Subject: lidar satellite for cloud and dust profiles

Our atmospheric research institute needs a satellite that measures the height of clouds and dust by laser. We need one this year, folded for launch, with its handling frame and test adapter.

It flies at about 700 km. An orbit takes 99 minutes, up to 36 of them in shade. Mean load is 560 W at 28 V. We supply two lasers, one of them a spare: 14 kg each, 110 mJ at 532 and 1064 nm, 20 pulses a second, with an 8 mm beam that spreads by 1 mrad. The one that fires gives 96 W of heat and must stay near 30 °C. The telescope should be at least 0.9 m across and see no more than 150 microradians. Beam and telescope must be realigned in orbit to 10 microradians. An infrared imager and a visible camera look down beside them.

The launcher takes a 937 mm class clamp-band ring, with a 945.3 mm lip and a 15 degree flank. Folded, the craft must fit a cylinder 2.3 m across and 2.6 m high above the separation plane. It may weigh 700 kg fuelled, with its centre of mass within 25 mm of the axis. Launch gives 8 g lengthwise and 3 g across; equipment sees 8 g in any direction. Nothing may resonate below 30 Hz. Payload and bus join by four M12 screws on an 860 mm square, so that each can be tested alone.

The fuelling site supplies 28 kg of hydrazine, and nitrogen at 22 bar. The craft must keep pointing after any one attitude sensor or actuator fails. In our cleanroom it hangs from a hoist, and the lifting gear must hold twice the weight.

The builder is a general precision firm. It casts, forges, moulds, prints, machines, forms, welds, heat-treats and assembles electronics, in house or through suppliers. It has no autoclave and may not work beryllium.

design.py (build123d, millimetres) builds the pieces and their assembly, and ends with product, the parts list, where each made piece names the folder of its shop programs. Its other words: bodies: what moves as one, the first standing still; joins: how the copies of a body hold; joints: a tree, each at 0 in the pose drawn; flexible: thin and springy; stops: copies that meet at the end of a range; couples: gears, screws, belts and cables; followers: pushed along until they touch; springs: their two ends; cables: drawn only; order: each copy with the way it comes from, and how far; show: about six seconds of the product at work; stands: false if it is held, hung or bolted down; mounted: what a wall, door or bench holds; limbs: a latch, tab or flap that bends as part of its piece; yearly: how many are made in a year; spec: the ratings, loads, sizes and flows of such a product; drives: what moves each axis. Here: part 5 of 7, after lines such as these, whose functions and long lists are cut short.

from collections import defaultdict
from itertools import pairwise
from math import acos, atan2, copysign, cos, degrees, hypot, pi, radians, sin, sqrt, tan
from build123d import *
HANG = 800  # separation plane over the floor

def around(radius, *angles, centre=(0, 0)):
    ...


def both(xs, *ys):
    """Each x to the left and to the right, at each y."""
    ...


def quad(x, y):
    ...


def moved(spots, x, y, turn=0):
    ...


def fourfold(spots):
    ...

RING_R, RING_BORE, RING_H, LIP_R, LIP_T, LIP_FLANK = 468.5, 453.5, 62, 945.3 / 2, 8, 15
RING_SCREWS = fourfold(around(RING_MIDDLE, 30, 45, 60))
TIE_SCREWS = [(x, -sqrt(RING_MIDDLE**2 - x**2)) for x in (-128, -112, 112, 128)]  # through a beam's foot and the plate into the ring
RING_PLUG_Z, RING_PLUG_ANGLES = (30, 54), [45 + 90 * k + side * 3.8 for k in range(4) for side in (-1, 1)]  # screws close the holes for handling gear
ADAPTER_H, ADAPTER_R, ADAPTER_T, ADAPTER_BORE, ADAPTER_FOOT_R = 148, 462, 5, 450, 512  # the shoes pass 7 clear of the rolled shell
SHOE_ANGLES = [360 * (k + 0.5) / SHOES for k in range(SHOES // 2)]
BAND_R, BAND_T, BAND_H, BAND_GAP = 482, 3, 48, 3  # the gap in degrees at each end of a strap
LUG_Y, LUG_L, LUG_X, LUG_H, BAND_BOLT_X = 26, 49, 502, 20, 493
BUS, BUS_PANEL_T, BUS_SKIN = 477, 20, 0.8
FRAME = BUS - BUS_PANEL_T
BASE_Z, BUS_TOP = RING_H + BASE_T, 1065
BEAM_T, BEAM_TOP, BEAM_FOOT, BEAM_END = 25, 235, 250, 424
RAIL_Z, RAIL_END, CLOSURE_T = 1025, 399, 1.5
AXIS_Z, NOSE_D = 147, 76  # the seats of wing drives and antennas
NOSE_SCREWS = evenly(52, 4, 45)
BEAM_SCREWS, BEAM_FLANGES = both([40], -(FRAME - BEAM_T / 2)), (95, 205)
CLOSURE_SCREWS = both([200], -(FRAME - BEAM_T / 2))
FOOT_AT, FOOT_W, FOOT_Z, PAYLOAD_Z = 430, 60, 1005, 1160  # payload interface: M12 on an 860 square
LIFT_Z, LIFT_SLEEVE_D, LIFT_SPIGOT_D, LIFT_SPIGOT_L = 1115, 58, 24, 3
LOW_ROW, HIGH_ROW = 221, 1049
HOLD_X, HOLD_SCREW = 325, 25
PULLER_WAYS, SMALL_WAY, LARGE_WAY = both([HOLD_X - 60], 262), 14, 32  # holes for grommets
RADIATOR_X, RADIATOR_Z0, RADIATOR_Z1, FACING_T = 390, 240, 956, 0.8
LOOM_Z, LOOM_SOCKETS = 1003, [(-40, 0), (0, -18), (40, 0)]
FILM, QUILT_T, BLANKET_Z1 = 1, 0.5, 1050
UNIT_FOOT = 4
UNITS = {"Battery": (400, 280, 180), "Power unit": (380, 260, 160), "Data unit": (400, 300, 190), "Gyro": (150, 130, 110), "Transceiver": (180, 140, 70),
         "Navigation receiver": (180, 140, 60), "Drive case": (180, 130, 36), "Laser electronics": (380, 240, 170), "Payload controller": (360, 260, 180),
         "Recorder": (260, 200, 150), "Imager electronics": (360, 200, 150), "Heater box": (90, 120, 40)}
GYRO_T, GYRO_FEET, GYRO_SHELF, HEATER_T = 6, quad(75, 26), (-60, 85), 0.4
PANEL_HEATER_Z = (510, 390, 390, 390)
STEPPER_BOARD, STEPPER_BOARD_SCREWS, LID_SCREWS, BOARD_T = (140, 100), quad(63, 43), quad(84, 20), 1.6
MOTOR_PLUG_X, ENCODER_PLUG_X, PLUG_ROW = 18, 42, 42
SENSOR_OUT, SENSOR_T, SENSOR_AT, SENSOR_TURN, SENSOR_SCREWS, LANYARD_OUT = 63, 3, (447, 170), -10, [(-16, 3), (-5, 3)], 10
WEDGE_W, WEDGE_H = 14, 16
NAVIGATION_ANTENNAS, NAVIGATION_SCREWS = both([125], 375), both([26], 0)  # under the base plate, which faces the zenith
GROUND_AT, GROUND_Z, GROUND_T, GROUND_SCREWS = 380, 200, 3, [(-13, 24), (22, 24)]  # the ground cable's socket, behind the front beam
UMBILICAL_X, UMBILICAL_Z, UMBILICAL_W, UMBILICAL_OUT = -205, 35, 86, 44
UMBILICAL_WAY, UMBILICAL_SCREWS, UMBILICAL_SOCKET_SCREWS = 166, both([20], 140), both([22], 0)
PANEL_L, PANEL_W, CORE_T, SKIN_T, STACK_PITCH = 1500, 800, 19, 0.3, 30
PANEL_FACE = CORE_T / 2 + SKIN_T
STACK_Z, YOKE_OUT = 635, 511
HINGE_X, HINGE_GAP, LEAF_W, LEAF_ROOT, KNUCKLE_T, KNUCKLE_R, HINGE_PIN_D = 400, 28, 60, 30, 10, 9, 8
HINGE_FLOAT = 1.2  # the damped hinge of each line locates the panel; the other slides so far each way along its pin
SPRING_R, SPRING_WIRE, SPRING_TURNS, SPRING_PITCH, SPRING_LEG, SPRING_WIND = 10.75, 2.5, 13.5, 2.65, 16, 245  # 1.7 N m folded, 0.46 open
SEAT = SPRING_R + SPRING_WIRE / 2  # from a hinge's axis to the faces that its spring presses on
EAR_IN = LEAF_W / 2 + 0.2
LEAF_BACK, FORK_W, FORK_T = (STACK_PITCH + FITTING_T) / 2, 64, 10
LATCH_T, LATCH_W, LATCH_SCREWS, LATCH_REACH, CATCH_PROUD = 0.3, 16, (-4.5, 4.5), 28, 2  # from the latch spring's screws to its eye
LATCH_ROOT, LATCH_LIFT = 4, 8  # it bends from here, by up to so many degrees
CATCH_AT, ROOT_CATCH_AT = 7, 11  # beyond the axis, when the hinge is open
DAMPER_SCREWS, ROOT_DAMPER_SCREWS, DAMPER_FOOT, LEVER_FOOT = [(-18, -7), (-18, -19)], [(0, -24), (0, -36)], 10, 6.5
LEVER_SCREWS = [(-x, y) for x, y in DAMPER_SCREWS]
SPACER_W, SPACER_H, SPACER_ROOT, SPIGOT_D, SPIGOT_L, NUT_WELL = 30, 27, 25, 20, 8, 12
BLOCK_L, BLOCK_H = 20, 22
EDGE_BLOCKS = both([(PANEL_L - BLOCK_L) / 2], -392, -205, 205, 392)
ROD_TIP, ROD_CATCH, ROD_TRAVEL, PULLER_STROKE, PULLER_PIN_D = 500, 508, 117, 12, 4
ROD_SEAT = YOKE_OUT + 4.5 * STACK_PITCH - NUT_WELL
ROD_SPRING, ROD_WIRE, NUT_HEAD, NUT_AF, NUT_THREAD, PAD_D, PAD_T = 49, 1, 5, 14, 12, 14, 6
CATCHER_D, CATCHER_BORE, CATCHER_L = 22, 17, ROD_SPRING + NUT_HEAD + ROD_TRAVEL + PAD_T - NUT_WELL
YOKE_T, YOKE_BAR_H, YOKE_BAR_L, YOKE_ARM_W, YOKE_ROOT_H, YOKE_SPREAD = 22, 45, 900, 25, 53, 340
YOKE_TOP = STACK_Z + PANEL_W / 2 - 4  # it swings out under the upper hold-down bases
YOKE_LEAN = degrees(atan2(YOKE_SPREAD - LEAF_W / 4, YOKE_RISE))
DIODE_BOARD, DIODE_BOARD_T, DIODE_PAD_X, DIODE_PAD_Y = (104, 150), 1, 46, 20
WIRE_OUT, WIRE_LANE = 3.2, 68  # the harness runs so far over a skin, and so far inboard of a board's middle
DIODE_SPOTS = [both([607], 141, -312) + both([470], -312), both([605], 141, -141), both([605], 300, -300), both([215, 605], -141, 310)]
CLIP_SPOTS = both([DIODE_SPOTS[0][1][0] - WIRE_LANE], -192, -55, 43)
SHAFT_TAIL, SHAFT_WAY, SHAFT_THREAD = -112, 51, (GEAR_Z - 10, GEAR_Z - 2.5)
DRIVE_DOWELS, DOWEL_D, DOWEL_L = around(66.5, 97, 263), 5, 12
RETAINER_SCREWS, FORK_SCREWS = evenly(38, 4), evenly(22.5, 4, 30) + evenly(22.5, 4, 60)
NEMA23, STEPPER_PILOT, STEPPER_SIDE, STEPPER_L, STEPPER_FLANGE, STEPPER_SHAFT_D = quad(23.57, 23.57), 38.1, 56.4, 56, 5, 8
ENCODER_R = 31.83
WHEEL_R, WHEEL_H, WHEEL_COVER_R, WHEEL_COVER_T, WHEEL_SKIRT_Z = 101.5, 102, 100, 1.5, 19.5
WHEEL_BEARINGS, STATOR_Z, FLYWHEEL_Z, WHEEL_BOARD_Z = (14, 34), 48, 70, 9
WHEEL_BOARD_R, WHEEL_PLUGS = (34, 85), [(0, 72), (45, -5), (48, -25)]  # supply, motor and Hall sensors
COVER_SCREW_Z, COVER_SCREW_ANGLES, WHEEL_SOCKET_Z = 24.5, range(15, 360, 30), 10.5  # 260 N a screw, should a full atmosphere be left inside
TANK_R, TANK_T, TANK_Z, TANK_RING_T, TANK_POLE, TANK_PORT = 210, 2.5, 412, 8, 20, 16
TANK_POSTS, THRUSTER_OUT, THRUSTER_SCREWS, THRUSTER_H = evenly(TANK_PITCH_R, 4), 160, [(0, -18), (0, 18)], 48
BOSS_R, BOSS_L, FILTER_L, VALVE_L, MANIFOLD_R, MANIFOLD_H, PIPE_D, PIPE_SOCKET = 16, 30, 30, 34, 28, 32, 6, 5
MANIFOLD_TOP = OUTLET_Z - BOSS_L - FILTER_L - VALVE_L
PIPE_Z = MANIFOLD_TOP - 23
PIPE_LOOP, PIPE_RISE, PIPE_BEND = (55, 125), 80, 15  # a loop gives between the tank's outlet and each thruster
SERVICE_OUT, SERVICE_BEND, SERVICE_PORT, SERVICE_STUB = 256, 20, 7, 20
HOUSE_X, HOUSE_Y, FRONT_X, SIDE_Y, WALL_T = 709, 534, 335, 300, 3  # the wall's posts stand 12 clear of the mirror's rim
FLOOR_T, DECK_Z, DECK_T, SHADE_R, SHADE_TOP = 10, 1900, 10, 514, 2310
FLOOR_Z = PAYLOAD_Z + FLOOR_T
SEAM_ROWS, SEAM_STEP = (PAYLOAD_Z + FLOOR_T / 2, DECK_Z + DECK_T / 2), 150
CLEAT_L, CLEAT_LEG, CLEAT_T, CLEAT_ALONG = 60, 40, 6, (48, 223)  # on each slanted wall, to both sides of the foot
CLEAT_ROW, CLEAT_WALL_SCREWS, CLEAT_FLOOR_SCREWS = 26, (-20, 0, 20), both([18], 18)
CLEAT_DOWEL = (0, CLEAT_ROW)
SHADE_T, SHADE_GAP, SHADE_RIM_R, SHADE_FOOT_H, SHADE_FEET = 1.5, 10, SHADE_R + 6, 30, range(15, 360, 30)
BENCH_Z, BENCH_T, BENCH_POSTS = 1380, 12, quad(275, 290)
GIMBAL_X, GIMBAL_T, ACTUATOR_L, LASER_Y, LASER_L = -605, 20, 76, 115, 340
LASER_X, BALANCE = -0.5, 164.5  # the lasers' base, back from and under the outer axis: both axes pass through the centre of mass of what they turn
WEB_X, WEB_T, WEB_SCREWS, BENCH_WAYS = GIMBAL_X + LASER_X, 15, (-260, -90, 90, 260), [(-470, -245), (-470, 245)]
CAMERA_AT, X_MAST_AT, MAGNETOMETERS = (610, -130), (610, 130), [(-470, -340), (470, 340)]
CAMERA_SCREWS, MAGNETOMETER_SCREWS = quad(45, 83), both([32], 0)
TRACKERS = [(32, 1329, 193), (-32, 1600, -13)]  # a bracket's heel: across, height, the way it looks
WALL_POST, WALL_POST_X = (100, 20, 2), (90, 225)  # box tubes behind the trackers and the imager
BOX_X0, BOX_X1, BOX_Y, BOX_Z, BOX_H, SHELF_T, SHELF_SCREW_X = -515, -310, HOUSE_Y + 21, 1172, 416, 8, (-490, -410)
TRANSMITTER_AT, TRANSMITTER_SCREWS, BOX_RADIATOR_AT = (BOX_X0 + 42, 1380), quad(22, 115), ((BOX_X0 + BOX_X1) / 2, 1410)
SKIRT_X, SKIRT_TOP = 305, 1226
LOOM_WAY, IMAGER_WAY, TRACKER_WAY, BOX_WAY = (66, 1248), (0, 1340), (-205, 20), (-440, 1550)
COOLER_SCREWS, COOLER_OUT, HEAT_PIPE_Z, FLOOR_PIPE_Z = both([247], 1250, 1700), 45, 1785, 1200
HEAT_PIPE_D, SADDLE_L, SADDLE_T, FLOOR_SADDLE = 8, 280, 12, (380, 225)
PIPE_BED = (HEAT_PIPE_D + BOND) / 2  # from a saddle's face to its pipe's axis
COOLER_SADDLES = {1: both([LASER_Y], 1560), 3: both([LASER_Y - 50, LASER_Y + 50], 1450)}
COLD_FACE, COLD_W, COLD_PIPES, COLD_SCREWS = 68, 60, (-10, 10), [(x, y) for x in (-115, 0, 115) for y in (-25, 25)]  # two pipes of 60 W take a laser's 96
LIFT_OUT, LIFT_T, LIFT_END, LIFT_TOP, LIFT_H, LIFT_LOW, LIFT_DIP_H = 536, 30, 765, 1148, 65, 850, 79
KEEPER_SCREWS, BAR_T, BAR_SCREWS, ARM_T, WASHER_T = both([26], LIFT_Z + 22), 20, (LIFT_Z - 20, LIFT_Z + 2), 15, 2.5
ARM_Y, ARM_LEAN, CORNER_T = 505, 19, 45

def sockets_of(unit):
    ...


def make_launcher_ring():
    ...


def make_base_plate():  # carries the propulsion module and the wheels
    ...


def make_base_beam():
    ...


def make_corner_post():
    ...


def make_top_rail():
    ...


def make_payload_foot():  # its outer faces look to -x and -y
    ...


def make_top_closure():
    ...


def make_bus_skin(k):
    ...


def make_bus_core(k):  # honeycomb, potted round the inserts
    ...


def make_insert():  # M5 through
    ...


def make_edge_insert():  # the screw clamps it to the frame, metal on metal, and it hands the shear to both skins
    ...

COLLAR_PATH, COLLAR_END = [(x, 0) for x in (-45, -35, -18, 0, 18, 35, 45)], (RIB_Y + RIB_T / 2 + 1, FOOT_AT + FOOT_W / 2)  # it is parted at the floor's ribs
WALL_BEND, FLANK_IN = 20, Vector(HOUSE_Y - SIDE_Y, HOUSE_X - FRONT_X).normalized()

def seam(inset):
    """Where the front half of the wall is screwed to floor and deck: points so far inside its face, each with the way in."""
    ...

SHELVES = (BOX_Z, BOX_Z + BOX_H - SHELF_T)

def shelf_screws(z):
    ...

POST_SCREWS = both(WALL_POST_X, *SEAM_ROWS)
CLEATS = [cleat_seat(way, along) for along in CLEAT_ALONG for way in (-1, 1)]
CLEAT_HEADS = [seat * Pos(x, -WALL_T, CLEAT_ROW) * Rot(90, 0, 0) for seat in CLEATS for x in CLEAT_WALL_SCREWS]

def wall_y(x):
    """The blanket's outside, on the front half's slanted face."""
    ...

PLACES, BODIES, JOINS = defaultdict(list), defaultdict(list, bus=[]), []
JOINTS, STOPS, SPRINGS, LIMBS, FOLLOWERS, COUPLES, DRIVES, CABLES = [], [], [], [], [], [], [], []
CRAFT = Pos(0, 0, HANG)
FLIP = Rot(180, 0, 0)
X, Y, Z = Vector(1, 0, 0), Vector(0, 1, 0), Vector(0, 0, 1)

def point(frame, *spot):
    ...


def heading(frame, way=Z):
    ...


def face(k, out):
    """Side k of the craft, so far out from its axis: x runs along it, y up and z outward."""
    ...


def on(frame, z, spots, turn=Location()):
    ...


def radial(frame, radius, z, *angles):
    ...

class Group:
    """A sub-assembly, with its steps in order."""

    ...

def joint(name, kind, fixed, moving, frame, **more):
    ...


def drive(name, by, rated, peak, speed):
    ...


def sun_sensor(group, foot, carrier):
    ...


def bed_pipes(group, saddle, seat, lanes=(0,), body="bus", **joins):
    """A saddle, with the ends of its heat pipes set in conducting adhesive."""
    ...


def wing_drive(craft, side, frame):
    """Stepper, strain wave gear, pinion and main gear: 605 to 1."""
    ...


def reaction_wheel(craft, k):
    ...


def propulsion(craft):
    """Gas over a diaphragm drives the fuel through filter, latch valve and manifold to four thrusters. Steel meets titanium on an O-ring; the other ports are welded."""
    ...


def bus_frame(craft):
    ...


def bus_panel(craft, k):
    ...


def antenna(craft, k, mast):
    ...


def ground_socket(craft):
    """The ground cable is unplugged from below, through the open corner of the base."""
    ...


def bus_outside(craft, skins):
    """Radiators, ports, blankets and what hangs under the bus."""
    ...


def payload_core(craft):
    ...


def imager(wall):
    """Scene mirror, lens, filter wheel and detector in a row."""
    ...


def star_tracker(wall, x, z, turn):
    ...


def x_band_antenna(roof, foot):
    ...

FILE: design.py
def payload_housing(craft):
    walls, blankets = [], []
    for k, name in enumerate(("Front", "Back")):
        frame, outside = CRAFT * Rot(0, 0, 180 * k), face(2 * k, HOUSE_Y + FILM)
        half = Group(f"{name} wall")
        walls.append(half.put(f"{name} wall", frame))
        cleats = [frame * seat for seat in CLEATS]
        half.put("Wall cleat", *cleats, way=Y, far=20, glue=walls[k])
        half.screw(4, 12, [frame * head for head in CLEAT_HEADS], "Countersunk screw")
        blanket = half.put(f"{name} blanket", frame, way=-Y, far=HOUSE_Y + 10, glue=walls[k])
        blankets.append(blanket)
        posts = half.put("Imager post" if k else "Tracker post", *on(outside, -FILM - WALL_T, both([WALL_POST_X[k]], 0)), way=-Z, far=30, glue=walls[k])
        if k:
            half.put("Large grommet", *on(outside, -FILM - WALL_T, [IMAGER_WAY]), way=-Z, far=10, glue=walls[k])
        else:
            half.put("Large grommet", *on(outside, 0, [LOOM_WAY], FLIP), way=-Z, far=10, glue=walls[k])
            half.put("Large grommet", *on(outside, -FILM - WALL_T - WALL_POST[1], [LOOM_WAY]), way=-Z, far=10, glue=posts[1])
        middle = (HOUSE_X + FRONT_X) / 2
        flanks = [Location(Plane((way * middle, wall_y(-middle), (FLOOR_Z + DECK_Z) / 2), x_dir=(FLANK_IN.Y, way * FLANK_IN.X, 0), z_dir=(way * FLANK_IN.X, -FLANK_IN.Y, 0)))
                  for way in (1, -1)]
        quilts = half.put("Flank blanket", *[frame * flank for flank in flanks[:k + 1]], glue=blanket)
        if k:
            imager(half)
        else:
            half.put("Large button", *on(outside, 0, [(-276, 1290), (-144, 1290), (305, 1298), (300, 1251)]), glue=blanket)
            half.put("Fastening tab", *on(frame * flanks[0], QUILT_T, [(x, -345) for x in (-170, -95, 75)]), glue=quilts)
            ways = on(outside, -FILM - WALL_T, [spot for tracker in TRACKERS for spot in moved([TRACKER_WAY], *tracker)])
            box_way = Plane(Vector(BOX_WAY[0], wall_y(BOX_WAY[0]), BOX_WAY[1]) + (FILM + WALL_T) * FLANK_IN, z_dir=-FLANK_IN)
            half.put("Grommet", *ways, CRAFT * Location(box_way), way=-Z, far=10, glue=walls[k])
            for tracker in TRACKERS:
                star_tracker(half, *tracker)
            box = Group("transmitter")
            cover = box.put("Transmitter cover", CRAFT * Pos(0, 0, BOX_Z))
            for z, way in zip(SHELVES, (-Z, Z)):
                box.put("Transmitter shelf", CRAFT * Pos(0, 0, z), way=way, weld=cover)
            box.put("Transmitter radiator", face(0, BOX_Y) * Pos(*BOX_RADIATOR_AT, 0), glue=cover)
            box.put("X-band transmitter", face(0, BOX_Y - 2) * Pos(*TRANSMITTER_AT, 0) * FLIP, far=150)
            box.screw(4, 10, on(face(0, BOX_Y), FACING_T, moved(TRANSMITTER_SCREWS, *TRANSMITTER_AT)), "Button screw")
            box.put("Large button", *on(face(0, BOX_Y), 0, [(-476, 1224), (-380, 1224)]), glue=cover)
            box.put("Fastening tab", *on(face(0, BOX_Y), 0, [(x, 1196) for x in (-468, -400, -332)]), glue=cover)
            half.fit(box, outside, 150 * Z)
            half.screw(4, 10, [CRAFT * Location(Plane(spot + (FILM + WALL_T) * FLANK_IN, z_dir=FLANK_IN)) for z in SHELVES for spot in shelf_screws(z)])
        craft.fit(half, outside, 560 * Z)
        craft.put("Dowel", *[seat * Pos(*CLEAT_DOWEL, -DOWEL_L / 2) for seat in cleats], far=15, press="Payload floor-1")
        craft.screw(6, 16, [screw for seat in cleats for screw in on(seat, CLEAT_T, CLEAT_FLOOR_SCREWS)])
    roof, top = Group("deck"), CRAFT * Pos(0, 0, DECK_Z + DECK_T)
    deck = roof.put("Payload deck", CRAFT * Pos(0, 0, DECK_Z))
    roof.put("Deck blanket", top, glue=deck)
    roof.put("Wide field camera", top * Pos(*CAMERA_AT, 0))
    roof.screw(4, 10, on(top, UNIT_FOOT, moved(CAMERA_SCREWS, *CAMERA_AT)))
    x_band_antenna(roof, top * Pos(*X_MAST_AT, 0))
    roof.put("Magnetometer", *on(top, 0, MAGNETOMETERS))
    roof.screw(4, 40, on(top, 35, [spot for at in MAGNETOMETERS for spot in moved(MAGNETOMETER_SCREWS, *at)]))
    feet = roof.put("Shade foot", *[top * Rot(0, 0, angle) for angle in SHADE_FEET], glue=deck)
    shade = roof.put("Sunshade", top * Pos(0, 0, SHADE_GAP))
    JOINS.extend([shade, foot, "glue"] for foot in feet)
    rim = roof.put("Shade rim", CRAFT * Pos(0, 0, SHADE_TOP), glue=shade)
    roof.put("Shade blanket", top, far=SHADE_TOP - DECK_Z, glue=rim)
    craft.fit(roof, CRAFT, 400 * Z)
    craft.screw(4, 10, [CRAFT * Rot(0, 0, turn) * Location(Plane(spot + (0, 0, z), z_dir=-inward)) for turn in (0, 180) for spot, inward in seam(0) for z in SEAM_ROWS], "Button screw")
    for k, blanket in zip((0, 2), blankets):
        craft.screw(4, 12, on(face(k, HOUSE_Y), 0, POST_SCREWS), "Countersunk screw")
        skirt = craft.put("Skirt blanket", face(k, HOUSE_Y + FILM) * Pos(0, PAYLOAD_Z, 0) * Rot(0, 0, 90), far=20, glue=blanket)
        craft.put("Fastening tab", *on(face(k, HOUSE_Y + FILM), QUILT_T, both([SKIRT_X - 15], PAYLOAD_Z + 13) + [(210, SKIRT_TOP + 2)]), far=10, glue=skirt)
    for k in (1, 3):  # the left radiator cools the lasers, and the right one the floor with its electronics
        side, cooler = face(k, HOUSE_X + FILM), Group(f"radiator {k}")
        sheet = cooler.put("Laser radiator", side)
        for seat in on(side, COOLER_OUT, COOLER_SADDLES[k], Rot(0, 0, 90) * FLIP):
            bed_pipes(cooler, "Pipe saddle", seat, glue=sheet)
        craft.fit(cooler, side, 60 * Z)
        craft.screw(3, 8, on(side, 3, COOLER_SCREWS))
        collar, rib = face(k, FOOT_AT + FOOT_W / 2) * Pos(0, PAYLOAD_Z - 46, 0), f"Cross rib-{1 + k // 2}"
        craft.put("Collar blanket", collar * Rot(0, 0, 90), glue=rib)
        craft.put("Foot blanket", *on(collar, 0, both([sum(COLLAR_END) / 2], 0), Rot(0, 0, 90)), glue=rib)


def hinge_frame(wall, x, y, out, top):
    """z is the hinge's axis, y points away from the panels, and the inner member lies at -x."""
    return wall * Location(Plane((x, y, out), x_dir=(0, 0, 1), z_dir=(-1 if top else 1, 0, 0)))


def pin_hinge(group, frame, inner, outer, knuckle, pin, half=LEAF_W / 2):
    arbor, play = ("Short arbor", HINGE_FLOAT) if pin == "Long hinge pin" else ("Arbor", 0)
    coil = Group(f"spring {len(SPRINGS) + 1}", inner)
    coil.put(arbor, frame)
    spring = coil.put("Hinge spring", frame, far=40)
    group.fit(coil, frame, 45 * Y)
    group.put(pin, frame, way=-Z, far=2 * half + play + 5, body=inner, press=knuckle)
    group.put("E-clip", frame * Pos(0, 0, half + play + 0.15) * Rot(0, 0, -90), way=-X, far=12, body=inner)
    end = SPRING_TURNS * SPRING_PITCH / 2
    SPRINGS.append({"copy": spring, "from": [inner, point(frame, -SPRING_R, -SPRING_LEG, -end)], "to": [outer, point(frame, SPRING_R, -SPRING_LEG, end)]})


def latch_spring(group, seat):
    """It lies on seat, points along its x, and bends beyond its screws' heads."""
    spring, latch = group.put("Latch spring", seat, far=8), f"latch {len(LIMBS) + 1}"
    group.screw(3, 6, on(seat, LATCH_T, [(0, y) for y in LATCH_SCREWS]), "Button screw")
    LIMBS.append({"name": latch, "of": spring, "box": [[LATCH_ROOT, -LATCH_W, -1], [2 * LATCH_REACH, LATCH_W, 1]],
                  "at": point(seat, LATCH_ROOT, 0, LATCH_T / 2), "axis": heading(seat, -Y), "range": [0, LATCH_LIFT]})
    return latch


def latch_catch(group, seat, carrier, latch):
    dowel = group.put("Dowel", seat * Pos(0, 0, CATCH_PROUD - DOWEL_L), far=14, press=carrier)
    FOLLOWERS.append({"joint": latch, "between": [latch, dowel], "toward": -1})


def leaf_back(frame, y):
    return frame * Location(Plane((-LEAF_BACK, y, 0), x_dir=Y, z_dir=-X))


def damper(group, end, case_body, lever_body, lever="Damper lever", screws=LEVER_SCREWS, length=12, aside=None):
    """On the end of a hinge, with its case on the member at -x."""
    group.put("Damper case", end, far=20, body=case_body)
    group.put(lever, end, body=lever_body, together=True)
    group.screw(3, 16, on(end, DAMPER_FOOT, DAMPER_SCREWS), body=case_body, aside=aside)
    group.screw(3, length, on(end, LEVER_FOOT, screws), body=lever_body)

def wing(craft, side, k):
    """Yoke and four panels, folded like a screen; four rods hold them down."""
    wall = face(k, 0)
    members = [f"{side} yoke"] + [f"{side} panel {i + 1}" for i in range(4)]
    lines = [[hinge_frame(wall, x, STACK_Z + (-1) ** j * (PANEL_W / 2 + HINGE_GAP), YOKE_OUT + (j + 0.5) * STACK_PITCH, j % 2 == 0) for x in (-HINGE_X, HINGE_X)] for j in range(4)]
    holds = [wall * Pos(x, y, 0) * Rot(0, 0, 0 if y > STACK_Z else 180) for x, y in both([HOLD_X], LOW_ROW, HIGH_ROW)]
    root = wall * Pos(0, AXIS_Z, YOKE_OUT)

    stack = Group(f"{side} wing", members[0])
    yoke_root = stack.put("Yoke root", root)
    arms = stack.put("Yoke arm", *[root * Rot(0, turn, 0) * Pos(LEAF_W / 4, YOKE_ROOT_H, 0) * Rot(0, 0, -YOKE_LEAN) for turn in (0, 180)], weld=yoke_root)
    bar = stack.put("Yoke bar", wall * Pos(0, YOKE_TOP, YOKE_OUT), way=Y, weld=arms[0])
    JOINS.append([bar, arms[1], "weld"])
    inner_leaves = stack.put("Hinge leaf", *lines[0], way=Y, glue=bar)
    latches = [latch_spring(stack, leaf_back(frame, CATCH_AT - LATCH_REACH)) for frame in lines[0]]
    opened = {f"{side} pin {n + 1}": PULLER_STROKE for n in range(4)} | {f"{side} rod {n + 1}": ROD_TRAVEL for n in range(4)}
    fork_frame = wall * Pos(0, AXIS_Z, YOKE_OUT - SEAT - 8)
    root_hinge = hinge_frame(wall, 0, AXIS_Z, YOKE_OUT, False)
    hub = Group(f"{side} fork", f"{side} shaft")
    fork = hub.put("Root fork", fork_frame)
    latch = latch_spring(hub, root_hinge * Location(Plane((ROOT_CATCH_AT - LATCH_REACH, FORK_W / 2, 0), x_dir=X, z_dir=Y)))
    latch_catch(stack, root * Pos(0, ROOT_CATCH_AT, FORK_W / 2), yoke_root, latch)
    craft.fit(hub, fork_frame, 60 * Z)
    craft.screw(4, 12, on(fork_frame, 3.8, FORK_SCREWS), body=f"{side} shaft")
    joint(f"{side} root", "hinge", f"{side} shaft", members[0], root_hinge, range=[0, 90], after=dict(opened))
    STOPS.append({"joint": f"{side} root", "at": 90, "between": [yoke_root, fork]})
    opened[f"{side} root"] = 90

    for i in range(4):
        centre = wall * Pos(0, STACK_Z, YOKE_OUT + (i + 1) * STACK_PITCH)
        sunny = centre * Rot(0, 180 * (i % 2), 0)  # the cells face each other in pairs
        back = sunny * Rot(0, 180, 0)
        panel = Group(members[i + 1], members[i + 1])
        core = panel.put("Panel core" if i < 3 else "Tip panel core", centre)
        front_skin = panel.put("Panel skin", sunny * Pos(0, 0, CORE_T / 2), glue=core)
        back_skin = panel.put("Panel skin" if i < 3 else "White skin", back * Pos(0, 0, CORE_T / 2), glue=core)
        leaves = panel.put("Hinge leaf", *[frame * Rot(0, 180, 0) for frame in lines[i]], way=Y, glue=core)
        next_leaves = panel.put("Hinge leaf", *lines[i + 1], way=Y, glue=core) if i < 3 else None
        for frame, leaf, latch in zip(lines[i], leaves, latches):
            latch_catch(panel, leaf_back(frame * Rot(0, 180, 0), -CATCH_AT), leaf, latch)
        latches = [latch_spring(panel, leaf_back(frame, CATCH_AT - LATCH_REACH)) for frame in lines[i + 1]] if i < 3 else None
        spacers = panel.put("Spacer" if i < 3 else "Tip spacer", *[hold * Pos(0, 0, YOKE_OUT + (i + 1) * STACK_PITCH) for hold in holds], way=Y, glue=core)
        blocks = panel.put("Edge block", *[centre * Pos(x, y, 0) * Rot(0, 0, 180 * (x < 0)) for x, y in EDGE_BLOCKS], way=X, far=25, glue=core)
        panel.put("Solar cells", sunny * Pos(0, 0, PANEL_FACE), glue=front_skin)
        panel.put("Diode board", *[back * Pos(x, y, PANEL_FACE) * Rot(0, 0, 180 * (x > 0)) for x, y in DIODE_SPOTS[i]], glue=back_skin)
        if i == 0:
            panel.put("Cable clip", *on(back, PANEL_FACE, CLIP_SPOTS), glue=back_skin)
        if i < 3:
            panel.put("Bumper", *on(centre, PANEL_FACE, quad(PANEL_L / 2 - 8, PANEL_W / 2 + 2)), glue=back_skin if i % 2 else front_skin)
        else:
            for (x, y), carrier in zip(EDGE_BLOCKS[:2], blocks):  # they look out past the short edge, and away from the panel's back
                sun_sensor(panel, centre * Pos(x, y - BLOCK_H / 2, 0) * Rot(90, 0, 0) * Rot(0, 0, 90 * (x < 0)), carrier)
        stack.fit(panel, wall, 60 * Z)
        rear = 1 - k // 2
        pins = {rear: "Hinge pin", 1 - rear: "Long hinge pin"}
        pin_hinge(stack, lines[i][1 - i % 2], members[i], members[i + 1], inner_leaves[1 - i % 2], pins[1 - i % 2])  # both pins go in from the outside
        pin_hinge(stack, lines[i][i % 2] * Rot(0, 180, 0), members[i + 1], members[i], leaves[i % 2], pins[i % 2])
        inward = rear != i % 2  # the damped hinge's z points in along its line, or out
        damper(stack, lines[i][rear] * Rot(0, 180 * inward, 0) * Pos(0, 0, LEAF_W / 2), *[members[i], members[i + 1]][::-1 if inward else 1])
        name = f"{side} fold {i + 1}"
        joint(name, "hinge", members[i], members[i + 1], lines[i][0], range=[0, 180], after=dict(opened))
        STOPS.append({"joint": name, "at": 180, "between": [leaves[0], inner_leaves[0]]})
        opened[name], inner_leaves = 180, next_leaves
    joint(f"{side} drive", "hinge", "bus", f"{side} shaft", root, after=opened)

    craft.put("Hold-down base", *[hold * Pos(0, 0, BUS) for hold in holds])
    craft.screw(5, 40, [s for hold in holds for s in on(hold, BUS + 10, both([HOLD_SCREW], 0))])
    craft.fit(stack, wall, 60 * Z)
    pin_hinge(craft, root_hinge, f"{side} shaft", members[0], fork, "Root pin", EAR_IN + KNUCKLE_T)
    damper(craft, root_hinge * Pos(0, 0, EAR_IN + KNUCKLE_T), f"{side} shaft", members[0], "Root damper lever", ROOT_DAMPER_SCREWS, 22, (0, 120, 120))
    for n, (hold, spacer) in enumerate(zip(holds, spacers)):
        rod, pin, seat = f"{side} rod {n + 1}", f"{side} pin {n + 1}", hold * Pos(0, 0, ROD_SEAT)
        craft.put("Tie rod", hold * Pos(0, 0, ROD_TIP), far=160, body=rod)
        nose = hold * Pos(0, 14, ROD_CATCH) * Rot(-90, 0, 0)
        by = craft.put("Pin puller case", nose, far=25), craft.put("Pin puller pin", nose, body=pin, together=True)
        spring = craft.put("Rod spring", seat, body=members[4])
        nut = craft.put("Sleeve nut", seat, body=rod)
        sleeve = Group(f"{rod} catcher", members[4])
        mouth = seat * Pos(0, 0, NUT_WELL)
        cap = sleeve.put("Catcher cap", mouth * Pos(0, 0, CATCHER_L), weld=sleeve.put("Catcher tube", mouth))
        pad = sleeve.put("Catcher pad", mouth * Pos(0, 0, CATCHER_L - PAD_T), way=-Z, far=CATCHER_L + SPIGOT_L, glue=cap)
        craft.fit(sleeve, seat, 60 * Z)
        joint(pin, "slide", "bus", pin, nose, range=[0, PULLER_STROKE])
        drive(pin, by, 2000, 2000, 1000)  # it slides on dry film, under the rod's preload
        joint(rod, "slide", members[4], rod, seat, range=[0, ROD_TRAVEL], after={pin: PULLER_STROKE})
        STOPS.extend([{"joint": rod, "at": 0, "between": [nut, spacer]}, {"joint": rod, "at": ROD_TRAVEL, "between": [nut, pad]}])
        SPRINGS.append({"copy": spring, "from": [members[4], point(seat)], "to": [rod, point(seat, 0, 0, ROD_SPRING)]})


def test_adapter(craft):
    adapter = Group("test adapter")
    shell = adapter.put("Adapter shell", CRAFT * Pos(0, 0, LIP_T - ADAPTER_H))
    adapter.put("Adapter lip", CRAFT * Pos(0, 0, -LIP_T), weld=shell)
    adapter.put("Adapter flange", CRAFT * Pos(0, 0, -ADAPTER_H), way=-Z, weld=shell)
    craft.fit(adapter, CRAFT, -100 * Z)
    for turn in (0, 180):
        frame = CRAFT * Rot(0, 0, turn)
        half = Group(f"band {turn}")
        strap = half.put("Band strap", frame)
        half.put("Band lug", frame, frame * Rot(0, 180, 0), way=X, far=30, weld=strap)
        half.put("Band shoe", *[frame * Rot(0, 0, a) for a in SHOE_ANGLES], way=-X, far=30)
        half.screw(4, 10, radial(frame, BAND_R + BAND_T, 0, *SHOE_ANGLES), "Button screw")
        craft.fit(half, frame, 500 * Y)
    bolts = [CRAFT * Pos(x, -LUG_Y - LUG_L, 0) * Rot(90, 0, 0) for x in (-BAND_BOLT_X, BAND_BOLT_X)]
    craft.screw(8, 160, bolts)  # 10 kN in the band presses the lips together with 80 kN
    craft.put("Nut", *[bolt * Pos(0, 0, -2 * (LUG_Y + LUG_L)) * FLIP for bolt in bolts], far=15)


def handling_frame(craft):
    for k in (0, 2):
        frame = face(k, LIFT_OUT)
        craft.put("Lifting sleeve", *on(face(k, FOOT_AT + FOOT_W / 2), 0, both([FOOT_AT], LIFT_Z)))
        craft.put("Lifting beam", frame, far=600)
        craft.bolt(110, on(frame, LIFT_T - 16, both([FOOT_AT], LIFT_Z)))
        craft.put("Keeper", *on(frame, LIFT_T, both([FOOT_AT], 0)), far=10)
        craft.screw(4, 10, [s for x in (-FOOT_AT, FOOT_AT) for s in on(frame, LIFT_T + 3, moved(KEEPER_SCREWS, x, 0))])
    ends = LIFT_OUT + LIFT_T / 2
    for k in (1, 3):
        frame = face(k, LIFT_END)
        craft.put("Side bar", frame, far=40)
        craft.put("Corner block", *on(frame, BAR_T, both([ends], LIFT_TOP - LIFT_H / 2)))
        craft.screw(8, 70, on(frame, BAR_T + CORNER_T - 15, both([ends], *BAR_SCREWS)))
    stowed = on(CRAFT, LIFT_TOP, [(-LIFT_END - BAR_T - CORNER_T / 2, y) for y in (-ends, ends)])
    raised = [face(1, LIFT_END + BAR_T) * Pos(way * ARM_Y, LIFT_Z, 0) * Rot(0, 0, 90 + way * ARM_LEAN) for way in (-1, 1)]
    craft.put("Short arm", *stowed, far=10)
    craft.bolt(30, [arm * Pos(0, 0, ARM_T) for arm in stowed])
    craft.put("Arm sleeve", *raised)
    craft.put("Lifting arm", *[arm * Pos(0, 0, CORNER_T) for arm in raised], far=10)
    craft.bolt(80, [arm * Pos(0, 0, CORNER_T + ARM_T) for arm in raised])


def lay_out():
    craft = Group("craft")
    craft.put("Launcher ring", CRAFT)
    craft.screw(5, 12, [s for z in RING_PLUG_Z for s in radial(CRAFT, RING_R, z, *RING_PLUG_ANGLES)], "Button screw")
    test_adapter(craft)
    base = Group("base")
    base.put("Base plate", CRAFT * Pos(0, 0, RING_H))
    base.put("Base beam", *[face(k, FRAME - BEAM_T) for k in range(4)], way=Y)
    base.screw(6, 20, on(CRAFT, RING_H, fourfold(BEAM_SCREWS), FLIP), "Countersunk screw")
    craft.fit(base, CRAFT, 60 * Z)
    craft.screw(6, 20, on(CRAFT, BASE_Z, RING_SCREWS))
    craft.screw(8, 50, [s for k in range(4) for s in on(CRAFT * Rot(0, 0, 90 * k), BEAM_FLANGES[0], TIE_SCREWS)], aside=(0, -60, 0))
    craft.put("Navigation antenna", *on(CRAFT, RING_H, NAVIGATION_ANTENNAS, FLIP))
    craft.screw(4, 14, on(CRAFT, BASE_Z, [spot for at in NAVIGATION_ANTENNAS for spot in moved(NAVIGATION_SCREWS, *at)]))
    ground_socket(craft)
    seats = [face(k, FRAME - BEAM_T) * Pos(0, AXIS_Z, 0) for k in range(4)]
    craft.put("Antenna foot", *seats[::2], way=-Z, far=45)
    craft.screw(6, 25, [s for seat in seats[::2] for s in on(seat, BEAM_T - 7, NOSE_SCREWS)])
    for side, k in WINGS:
        wing_drive(craft, side, seats[k] * Rot(0, 0, 90))
    for k in range(4):
        reaction_wheel(craft, k)
    propulsion(craft)
    bus_frame(craft)
    skins = [bus_panel(craft, k) for k in range(4)]
    craft.put("Top closure", CRAFT * Pos(0, 0, BUS_TOP), far=110)
    craft.screw(4, 10, on(CRAFT, BUS_TOP + CLOSURE_T, fourfold(CLOSURE_SCREWS)))
    bus_outside(craft, skins)
    antenna(craft, 0, "Antenna mast")
    antenna(craft, 2, "Short mast")
    payload_core(craft)
    payload_housing(craft)
    for side, k in WINGS:
        wing(craft, side, k)
    handling_frame(craft)
    streamers(craft)
    bus_harness(craft)
    payload_harness()
    for side, k in WINGS:
        drive_harness(k)
        array_harness(side, k)
    return craft.steps


WINGS = [("right", 1), ("left", 3)]


LOOM, POWER, WIRE, COAX = "#d8d2b8 plastic", "#b06a20 plastic", "#7a3c1c plastic", "#b89868 plastic"
TAKEN = defaultdict(int)
HUB_Z, GAP_Z = 700, BENCH_Z - 16  # the looms run over the tank, and under the optical bench


def run(frame, *spots, body="bus"):
    return [(body, Vector(point(frame, *spot))) for spot in spots]


def via(*spots):
    return run(CRAFT, *spots)


def lead(piece, copy, spot, way=Z, length=25, body="bus"):
    """From a terminal straight out."""
    return run(PLACES[piece][copy], spot, Vector(spot) + length * Vector(way), body=body)


def socket(unit, copy=0, length=30):
    """From a unit's next free socket."""
    spot = sockets_of(unit)[TAKEN[unit, copy]]
    TAKEN[unit, copy] += 1
    return lead(unit, copy, (*spot, UNITS[unit][2]), length=length)


def level(end, z):
    """The same end, brought straight up or down to a height."""
    return end + via((end[-1][1].X, end[-1][1].Y, z))


def cable(d, finish, start, *middle, end=()):
    """Straight runs between the corners, joined by bends."""
    corners = start + [corner for part in middle for corner in part] + list(end)[::-1]
    spans = [b - a for (_, a), (_, b) in pairwise(corners)]
    room = [span.length * (0.9 if k in (0, len(spans) - 1) else 0.48) for k, span in enumerate(spans)]
    stops = [(*corners[0], spans[0])]
    for (body, p), u, v, before, after in zip(corners[1:], spans, spans[1:], room, room[1:]):
        reach = min(before, after, 8 * d + 10)
        stops += [(body, p - u.normalized() * reach, u), (body, p + v.normalized() * reach, v)]
    stops.append((*corners[-1], spans[-1]))
    CABLES.append({"d": d, "finish": finish, "through": [[body, [round(c, 2) for c in p], [round(c, 3) for c in way.normalized()]] for body, p, way in stops]})


def streamers(craft):
    """Tags that hang by the covers that come off before flight."""
    def tag(piece, cover, copy, spot, side, drop, turn=0, body="bus"):
        tape = Pos(point(PLACES[cover][copy], *spot)) * Rot(0, 0, 90 * side) * Rot(90, 0, 0)
        flag = Group(f"tag on {cover} {copy + 1} {drop}", body)
        cord = flag.put(f"Lanyard {drop}", tape, glue=f"{cover}-{copy + 1}")
        flag.put(piece, tape * Pos(0, -drop, LANYARD_OUT) * Rot(0, turn, 0) * Pos(0, 0, 0.75), far=10, sew=cord)
        craft.fit(flag, tape, 30 * Z)
    tag("Wide streamer", "Antenna cap", 0, (-20, 0, 65), 0, 165)
    for k in range(4):
        tag("Streamer", "Sensor bracket", k, (-12, -56, SENSOR_OUT + SENSOR_T), k, 30 if k % 2 else 60, 0 if k % 2 else 45)
    for (side, _), copy, drop in zip(WINGS, (24, 57), (165, 90)):
        tag("Streamer", "Edge block", copy, (BLOCK_L / 2, 0, 0), 0, drop, body=f"{side} panel 4")
    tag("Green streamer", "Square bezel", 0, (-44, -16, 10), 0, 30)
    tag("Streamer", "Skin socket", 0, (15, 0, 8), 0, 60, 45)


def inboard(k, x, y):
    """From a way through bus panel k, clear of its units, to the middle."""
    return run(face(k, 0), (x, y, FRAME - 50), (x * 0.7, y + 120, 300), (x * 0.5, 620, 235))


def bus_harness(craft):
    def data():
        return socket("Data unit", length=60)
    port = [lead(plug, 0, (0, 0, -16), -Z, 70) for plug in ("Battery plug", "Arming plug")]
    cable(9, POWER, socket("Battery", length=45), via((20, -232, 620), (110, -330, 440)), end=port[0])
    cable(9, POWER, lead("Battery plug", 0, (9, 0, -16), -Z, 50), via((270, -290, 480), (160, 100, HUB_Z)), end=socket("Power unit", length=70))
    cable(9, POWER, socket("Power unit", length=70), end=socket("Data unit", length=90))
    cable(5, POWER, port[1], via((-20, -300, 480), (-60, -220, 630)), end=data())
    for copy in range(2):
        start = lead("Strip heater", copy, (-90, 0, HEATER_T), length=20)
        cable(3, WIRE, start, [("bus", start[-1][1] + (0, 150, 0))], end=data())
    for copy, x in enumerate((-211, -204, -197, -190)):
        cable(5, LOOM, lead("Skin socket", copy, (0, 0, -10), -Z, 100 - 12 * copy), via((x, -290, 520), (x + 20, -200, 640)), end=data())
    for unit, copies in (("Gyro", 3), ("Navigation receiver", 2), ("Transceiver", 2)):
        for copy in range(copies):
            start = socket(unit, copy, 40 if unit == "Gyro" else 150)
            cable(5, LOOM, start if unit == "Gyro" else level(start, 665), end=data())
    for copy, spots in enumerate(([(-225, -235, 630)], [(215, -240, 640)], [(-230, 240, 440), (-190, 190, 630)])):
        cable(3, LOOM, lead("Torque rod", copy, (-280, 0, 33), length=40), via(*spots), end=data())
    for copy, (x, y) in enumerate(NAVIGATION_ANTENNAS):
        cable(4, COAX, lead("Navigation antenna", copy, (0, 0, 0), -Z, 150), via((1.4 * x, y - 45, 380)), end=socket("Navigation receiver", 1 - copy, 70))

    for k in range(4):
        frame = CRAFT * Rot(0, 0, 90 * k)
        cable(6, LOOM, lead("Wheel socket", k, (0, 0, 10), length=45), run(frame, (115, 340, 330), (90, 255, 520), (70, 200, 640)), end=data())
        wheel, (supply, motor, hall) = PLACES["Wheel base"][k], [(x, y, WHEEL_BOARD_Z + BOARD_T) for x, y in WHEEL_PLUGS]
        cable(2, WIRE, run(wheel, supply, (*supply[:2], 30), (0, 84, 30), (0, 84, WHEEL_SOCKET_Z), (0, WHEEL_R - 12, WHEEL_SOCKET_Z)))
        for d, (x, y, z), angle in ((2, motor, -10), (1.5, hall, -30)):
            way = around(38, angle)[0], around(21.5, angle)[0]
            cable(d, WIRE, run(wheel, (x, y, z), (x, y, 34), (*way[0], 45), (*way[0], 64), (*way[1], 64), (*way[1], STATOR_Z + 12)))
        cable(3, LOOM, lead("Thruster", k, (0, 0, THRUSTER_H), length=30), run(frame, (262, 45, 165), (258, 45, 520), (190, 40, 640)), end=data())
        cable(2, LOOM, lead("Sun sensor", k, (-9.5, 0, 2), -X, 30), run(face(k, 0), (385, 120, 470), (385, 120, 425), (330, 140, 395), (330, 440, 380), (215, 620, 235)), end=data())
        cable(2, WIRE, lead("Panel heater", k, (80, 0, HEATER_T), length=15), run(face(k, 0), (150, PANEL_HEATER_Z[k] + 30, 300), (130, 620, 235)), end=data())
        band, loop = around(MANIFOLD_R + 0.5, 20)[0], (PIPE_LOOP[0], PIPE_D / 2 + 0.6, PIPE_Z + 40)
        cable(1.5, WIRE, run(frame, (*band, MANIFOLD_TOP - 6), (42, 16, MANIFOLD_TOP - 6), (loop[0], 16, loop[2]), loop))  # from the manifold's heater to a pipe's
    between = CRAFT * Rot(0, 0, -135)  # the pipes' loops stand on the axes
    for d, finish, radius, z, x in ((3, LOOM, 22, MANIFOLD_TOP + 17, -50), (2, WIRE, MANIFOLD_R + 0.5, MANIFOLD_TOP - 6, -56)):
        cable(d, finish, run(between, (radius, 0, z), (80, 0, z)), via((x, -262, 150), (x, -258, 520), (x, -200, 640)), end=data())
    (out, up), = around(TANK_R + TANK_T + HEATER_T, 29)
    for way in (-1, 1):
        cable(2, WIRE, run(CRAFT * Rot(0, 0, 200 + 2 * way), (out, 0, TANK_Z + way * up), (out + 35, 0, TANK_Z + way * (up + 10)),
                           *[(256, 0, z) for z in (350, 520) if way < 0], (190, 0, 640)), end=data())
    cable(2, WIRE, run(PLACES["Line heater"][0], (SERVICE_OUT + PIPE_D / 2 + 0.6, 0, -50), (SERVICE_OUT + 22, 0, -50), (SERVICE_OUT + 6, 0, 330)), via((50, -200, 640)), end=data())
    cable(3, LOOM, lead("Pressure transducer", 0, (0, 0, 60), length=25), via((110, 100, 170), (258, 75, 210), (255, 70, 520), (190, 60, 640)), end=data())
    for copy, k in enumerate((0, 2)):
        coax = run(face(k, 0), (0, AXIS_Z, 340), (-60, 330, 330), (-60, 460, 320))
        cable(4, COAX, lead("Helix", copy, (6.5, 0, 0), -Z, 40), coax, via((290, 240 * (k - 1), 460)), end=socket("Transceiver", copy, 70))
    along_hem = run(face(0, 0), (-263, 223, 490), (-342, 209, 488), (-380, 180, 488), (-385, 120, 475), (-385, 120, 425), (-330, 140, 395), (-330, 440, 380), (-215, 620, 235))
    cable(8, LOOM, lead("Umbilical socket", 0, (0, 0, 90), length=80), along_hem, end=data())
    through_beam = run(face(0, 0), (-UMBILICAL_X, UMBILICAL_WAY, 490), (-UMBILICAL_X, UMBILICAL_WAY, 395), (120, 330, 340), (100, 620, 235))
    cable(8, LOOM, lead("Umbilical socket", 1, (0, 0, 90), length=30), through_beam, end=data())

    cable(12, POWER, socket("Power unit", length=110), via((160, -120, HUB_Z), (GROUND_AT, -320, 450), (GROUND_AT, -330, 360)), end=lead("Ground socket", 0, (0, 0, 26), length=70))
    plug = Pos(GROUND_AT, -470, 20) * Rot(90, 0, 0)
    craft.put("Ground plug", plug, far=20)
    cable(14, "grey rubber", lead("Ground plug", 0, (0, 0, 0), -Z, 25), via((402, -420, 30), (380, -400, -340), (GROUND_AT, -380, 20 - HANG)), end=run(plug, (0, 0, 0)))


def drive_harness(k):
    """Stepper, encoder, slip ring and pin pullers."""
    n = k // 2
    wall, drive_frame = face(k, 0), PLACES["Drive shaft"][k // 2]
    rise = run(wall, (60, 300, 290), (60, 520, 275))
    across = [] if n else via((150, -100, 650), (-150, -100, 650), (-290, -40, 560))
    for d, start, x in ((4, lead("Stepper case", n, (0, -STEPPER_SIDE / 2 - 4, 4 - STEPPER_L), -Y, 30), MOTOR_PLUG_X), (3, lead("Encoder reader", n, (-ENCODER_R - 25.5, 0, 5), -X, 14), ENCODER_PLUG_X)):
        clear = run(drive_frame, (-72, 0, SHAFT_TAIL - 30), (-20, -70, SHAFT_TAIL - 45)) if d == 3 else []
        cable(d, LOOM, start, clear, rise, across, end=lead("Stepper board", 0, (x * (1 - 2 * n), -PLUG_ROW, BOARD_T), length=70))
    past_motor = run(drive_frame, (26, 60, SHAFT_TAIL - 40))
    cable(7, POWER, lead("Slip ring stator", n, (26, 0, 38), length=40), past_motor, run(wall, (-60, 300, 280), (-50, 520, 262), (-40, 640, 200)), end=socket("Power unit", length=70))
    if n == 0:
        cable(5, LOOM, lead("Stepper board", 0, (0, PLUG_ROW, BOARD_T), length=80), via((-230, 0, 650)), end=socket("Data unit", length=60))

    for copy, (x, y) in enumerate(both([HOLD_X], LOW_ROW, HIGH_ROW)):
        way, (_, low) = x / HOLD_X, PULLER_WAYS[0]
        hole, beside_base = way * (HOLD_X - 60) + (y > STACK_Z) * 3 - 1.5, way * (HOLD_X + 45)
        tail = lead("Pin puller case", 4 * n + copy, (0, 0, 34), length=18)
        turn = y + (66 if y > STACK_Z else -66)
        outside = run(wall, (beside_base, turn, ROD_CATCH - 8), (beside_base, y, BUS + 10), (beside_base, low + 20, BUS + 10), (hole, low, BUS + 14), (hole, low, BUS - 4))
        cable(2.5, LOOM, tail, outside, inboard(k, hole, low), end=socket("Data unit", length=60))


def array_harness(side, k):
    """Five cables, each from its own ways of the slip ring to the boards of one panel, or of one row on the last. A chain's last socket stays empty."""
    wall, drive_frame, shaft = face(k, 0), PLACES["Drive shaft"][k // 2], f"{side} shaft"
    top, tail = STACK_Z + PANEL_W / 2, SHAFT_TAIL
    chains = [(i, spots) for i, spots in enumerate(DIODE_SPOTS[:3])] + [(3, DIODE_SPOTS[3][:4]), (3, DIODE_SPOTS[3][4:])]
    for number, (panel, spots) in enumerate(chains):
        (a, b), (u, v), lane = around(2.6, 72 * number)[0], around(15.5, 62 + 14 * number)[0], 3.5 * (number - 2)
        last = run(drive_frame, (u, v, tail), (u, v, tail - 14), (u, v + 7, tail - 36), (a, b - 12, tail - 36), (a, b, tail - 10),
                   (a, b, SHAFT_WAY - a), (-50, b, SHAFT_WAY - a), (-50, -lane, SHAFT_WAY + 72), body=shaft)
        inner, inner_out = f"{side} yoke", YOKE_OUT - 16
        last += run(wall, (lane, AXIS_Z + 55, YOKE_OUT + 44), (lane, AXIS_Z + 95, YOKE_OUT), (YOKE_SPREAD - 60 + lane, top - 90, YOKE_OUT), (YOKE_SPREAD - 60 + lane, top - 60, inner_out), body=inner)
        for i in range(panel + 1):
            body, way = f"{side} panel {i + 1}", 1 if i % 2 else -1
            back, edge, x = YOKE_OUT + (i + 1) * STACK_PITCH + way * (PANEL_FACE + WIRE_OUT), STACK_Z - way * PANEL_W / 2, (100 if i else YOKE_SPREAD - 60) + lane
            last += run(wall, (x, edge - way * 60, inner_out), body=inner) + run(wall, (x - 70, edge - way * 60, back), (x - 70, edge + way * 30, back), body=body)
            if i < panel:
                last += run(wall, (100 + lane, STACK_Z + way * (PANEL_W / 2 - 30), back), body=body)
            inner, inner_out = body, back
        boards = [(way * u, STACK_Z + v) for u, v in spots]
        boards.sort(key=lambda spot: (spot[0] > 0, way * spot[1] * copysign(1, -spot[0]), spot[0]))
        before = (0, edge)
        for u, v in boards:
            inward, near = -copysign(1, u), copysign(1, before[1] - v)
            if u * before[0] > 0 and abs(before[1] - v) == DIODE_PAD_Y:  # round its neighbour in the row
                last += run(wall, *[(x, v + near * 84, back) for x in (before[0], u + inward * WIRE_LANE)], body=body)
            elif panel == 3 and not before[0]:  # along the row to its far end
                last += run(wall, *[(x, v + near * 92, back) for x in (30 + lane, u + inward * WIRE_LANE)], body=body)
            pads = [run(wall, (u + inward * DIODE_PAD_X, v + dy, back - way * 2.2), (u + inward * WIRE_LANE, v + dy, back), body=body) for dy in (near * DIODE_PAD_Y, -near * DIODE_PAD_Y)]
            cable(3, WIRE, last, end=pads[0])
            last, before = pads[1], (u + inward * WIRE_LANE, v - near * DIODE_PAD_Y)
            string_leads(wall, body, u, v, back, way, panel == 3)


def string_leads(wall, body, u, v, back, way, outermost):
    """From a diode board's outer socket round the panel's edge to its cells."""
    inward = -copysign(1, u)
    plug, sunny = (u - inward * DIODE_PAD_X, v, back - way * 2.2), back - way * (2 * PANEL_FACE + 5.4)
    if abs(u) > 600:  # round the short edge
        rim = -inward * (PANEL_L / 2 + 9)
        cable(1.5, WIRE, run(wall, plug, (u - inward * 70, v, back), (rim, v - 12, back), (rim, v - 24, sunny),
                             (rim + inward * 25, v - 30, sunny), (rim + inward * 42, v - 30, sunny + way * 1.6), body=body))
    else:  # round the nearer long edge
        up, along = 1 if v > STACK_Z else -1, u - inward * 60
        rim = STACK_Z + up * (PANEL_W / 2 + 9)
        cable(1.5, WIRE, run(wall, plug, (along, v, back), (along, rim, back), (along + inward * 12, rim, sunny),
                             (along + inward * 18, rim - up * 25, sunny), (along + inward * 18, rim - up * 42, sunny + way * 1.6), body=body))
    if outermost and abs(u) > 600 and (v < STACK_Z) == (u > 0):  # the sun sensor under this edge, to the plug's first pin: one to each row's cable
        x_sensor, under = -inward * (PANEL_L - BLOCK_L) / 2, STACK_Z + EDGE_BLOCKS[0][1] - BLOCK_H / 2 - WEDGE_H - 1
        tail = [(x_sensor + inward * 5.6, under, back - 5.2), (x_sensor + inward * 16, under, back + 5), (x_sensor + inward * 20, under + 45, back)]
        cable(1.5, WIRE, run(wall, *tail, (u - inward * 70, v, back), plug, body=body))


def attitude_harness():
    """Magnetometers and star trackers belong to the bus: their supply and signals pass through the heater box to the data unit."""
    def box(z=GAP_Z):
        return level(socket("Heater box"), z)
    cable(4, LOOM, level(lead("Magnetometer", 0, (4, 0, 0), -Z), GAP_Z), via((-330, -430, GAP_Z)), end=box())
    for copy in (1, 0):
        (u, v), = moved([TRACKER_WAY], *TRACKERS[copy])
        inside = run(face(0, 0), (u, v, 570), (u, v, 480), *[(x, GAP_Z, 480) for x in (u, 170) if copy])
        cable(5, LOOM, lead("Star tracker", copy, (0, 0, -105), -Z, 28), inside, end=box(min(v, GAP_Z)))
    cable(4, LOOM, level(lead("Magnetometer", 1, (4, 0, 0), -Z), GAP_Z), via((310, 150, GAP_Z)), end=box())


def heater_harness():
    """The payload's heaters are fed by the bus's own strand of the loom, and so stay on when its controller is off."""
    def feed(lane, *spots, end):
        start = socket("Heater box", length=20 + 5 * lane)
        z = start[-1][1].Z - HANG
        cable(3, WIRE, start, via((318 + 5 * lane, -300, z), (318 + 5 * lane, -175, z), *[(x, y, z + rise) for x, y, rise in spots]), end=end)
    tab, behind = (-90, 0, HEATER_T), GIMBAL_X + LASER_X - COLD_FACE - SADDLE_T - 9
    feed(0, end=lead("Strip heater", 3, tab, length=55))
    feed(1, (-300, -175, 0), end=lead("Strip heater", 2, tab, length=55))
    feed(2, (140, -80, 0), end=lead("Panel heater", 4, (80, 0, HEATER_T), length=30))
    for lane, way in ((3, -1), (4, 1)):
        feed(lane, (200, way * 175, 0), (behind, way * 175, 0), (behind, way * LASER_Y, 170), end=lead("Strip heater", 1 + lane, tab, length=9, body="boresight x"))

def payload_harness():
    def control(length=22):
        return socket("Payload controller", length=length)
    x, z = LOOM_WAY
    for k, (u, v) in enumerate(LOOM_SOCKETS):
        cable(8, LOOM, socket("Data unit", length=70), via((u, -200, LOOM_Z + v)), end=lead("Loom plug", k, (0, 0, -14), -Z, 60))
        a, b = around(6.8, 210 + 120 * k)[0]
        outside = run(face(0, 0), (x + 11 * (k - 1), 1085, 562), (x + 11 * (k - 1), 1160, 572), (x + a, z + b, 576), (x + a, z + b, 470),
                      (x + a + 64, z + b, 470), (x + a + 180, z + b + 20, 478), (335, 1290, 430), (335, 1320, 220))
        inside, end = (outside + via((335, -150, GAP_Z)), control(40)) if k else (outside[:-2], socket("Heater box", length=50))
        cable(10, "#9a6a14 plastic", lead("Loom plug", k, (0, 0, 26), length=38), inside, end=end)
    attitude_harness()
    heater_harness()
    seated = HOUSE_X + FILM + COOLER_OUT - PIPE_BED  # of a heat pipe in a radiator's saddle
    for copy, way in enumerate((-1, 1)):
        down = BENCH_WAYS[copy][0], BENCH_WAYS[copy][1] + way * 8
        cable(5, LOOM, control(), via((380, way * 335, GAP_Z), (220, way * 335, GAP_Z)), end=socket("Laser electronics", copy, 26))
        rise = via((-220, way * 345, GAP_Z), (-400, way * 340, 1340), (*down, 1335), (*down, 1440))
        cable(6, POWER, socket("Laser electronics", copy, 26), rise, end=lead("Laser", copy, (63, 0, 50), X, 45, "boresight x"))
        # The heat pipes' bellows arch through the wall, and give as the lasers tilt; each laser's inner one crosses to the radiator's other half
        for lane, (y, z) in zip(COLD_PIPES, COOLER_SADDLES[3][::3]):
            warm = level(run(PLACES["Laser saddle"][copy], (SADDLE_L / 2, way * lane, PIPE_BED), body="boresight x"), HEAT_PIPE_Z)
            arch = [(-seated, way * (LASER_Y + lane), HEAT_PIPE_Z - drop) for drop in (0, 70)]
            if copy and lane < 0:  # behind the other laser's, where the two cross
                arch.append((18 - seated, 0, HEAT_PIPE_Z - 122))
            cable(HEAT_PIPE_D, "steel", warm, via(*arch, *[(-seated, way * y, z + SADDLE_L / 2 + rise) for rise in (40, 0)]))
        y, z = COOLER_SADDLES[1][1]
        warm = [(x, way * FLOOR_SADDLE[1], FLOOR_Z + PIPE_BED) for x in (FLOOR_SADDLE[0] + SADDLE_L / 2, 660)]
        cold = [(seated, way * y, z - SADDLE_L / 2 - drop) for drop in (80, 0)]
        cable(HEAT_PIPE_D, "steel", via(*warm, (660, way * 7, FLOOR_PIPE_Z), (seated, way * 7, FLOOR_PIPE_Z), *cold))
    cable(5, LOOM, control(), via((300, 190, GAP_Z - 4), (-300, 190, GAP_Z - 4)), end=socket("Recorder", length=40))
    for copy, spots in ((0, [(0, 200, 1310)]), (1, [(0, -200, 1290), (230, -200, 1290)])):
        start = lead("Small stepper case", copy, (0, 0, -42), -Z, 35)
        cable(3, LOOM, start, via((230, 120 * (1 - 2 * copy), 1262), (320, 60 * (1 - 2 * copy), GAP_Z)), end=control())
    for piece, copy, tail, spots in (("Avalanche diode", 0, 58, [(230, 120, GAP_Z - 6)]), ("Photomultiplier", 0, 98, []), ("Photomultiplier", 1, 98, [])):
        cable(4, COAX, level(lead(piece, copy, (0, 0, tail), length=30), GAP_Z - 6), via(*spots), end=control())
    for way, start in ((1, lead("Actuator case", 0, (40, 0, 35), X, 40)), (-1, lead("Actuator case", 1, (-40, 0, 20), -X, 40, "boresight y") + via((-505, -30, 1450)))):
        down = BENCH_WAYS[0][0], way * (BENCH_WAYS[1][1] - 8)
        cable(4, LOOM, start, via((*down, 1445), (*down, 1345), (-300, way * 225, GAP_Z), (330, way * 225, GAP_Z)), end=control())
    cable(4, LOOM, level(lead("Wide field camera", 0, (4, 0, 0), -Z), 1420), end=control(50))
    way_in = Vector(BOX_WAY[0], wall_y(BOX_WAY[0]), BOX_WAY[1])
    for dz, finish, ending in ((-2.5, LOOM, socket("Recorder", length=44) + via((-430, -370, GAP_Z))),
                               (2.5, COAX, level(lead("X-band antenna", 0, (0, 0, -10), -Z), 1440) + via((420, -420, 1440), (-330, -440, 1440)))):
        cable(4, finish, lead("X-band transmitter", 0, (4 * dz, -130, 45), -Y, 40 + dz), via(way_in + (0, 0, dz) - 22 * FLANK_IN, way_in + (0, 0, dz) + 35 * FLANK_IN), end=ending)
    x, z = IMAGER_WAY
    cable(5, LOOM, control(), via((330, 470, GAP_Z), (60, 480, GAP_Z)), run(face(2, 0), (x, z, 480), (x, z, HOUSE_Y + 200)), end=socket("Imager electronics", length=40))
    for piece, copy, spot, way in (("Small stepper case", 2, (0, 0, -42), -Z), ("Small stepper case", 3, (0, 0, -42), -Z), ("Microbolometer", 0, (0, 0, 44), Z), ("Blackbody", 0, (0, 0, 100), Z)):
        start = lead(piece, copy, spot, way, 8 if piece == "Microbolometer" else 20)
        cable(2, LOOM, start, [("bus", Vector(start[-1][1].X, HOUSE_Y + 200, start[-1][1].Z - 40))], end=socket("Imager electronics", length=40))


ORDER = lay_out()

def copies(name, shape):
    return [place * shape for place in PLACES[name]]


if __name__ == "__main__":
    assembly = Compound(children=[
        *copies("Launcher ring", make_launcher_ring()),  # Launcher ring
        *copies("Base plate", make_base_plate()),  # Base plate
        *copies("Base beam", make_base_beam()),  # Base beam
        *copies("Corner post", make_corner_post()),  # Corner post
        *copies("Top rail", make_top_rail()),  # Top rail
        *copies("Payload foot", make_payload_foot()),  # Payload foot
        *copies("Top closure", make_top_closure()),  # Top closure
        *copies("Front skin", make_bus_skin(0)),  # Front skin
        *copies("Front core", make_bus_core(0)),  # Front core
        *copies("Right skin", make_bus_skin(1)),  # Right skin
        *copies("Right core", make_bus_core(1)),  # Right core
        *copies("Back skin", make_bus_skin(2)),  # Back skin
        *copies("Back core", make_bus_core(2)),  # Back core
        *copies("Left skin", make_bus_skin(3)),  # Left skin
        *copies("Left core", make_bus_core(3)),  # Left core
        *copies("Insert", make_insert()),  # Insert
        *copies("Edge insert", make_edge_insert()),  # Edge insert
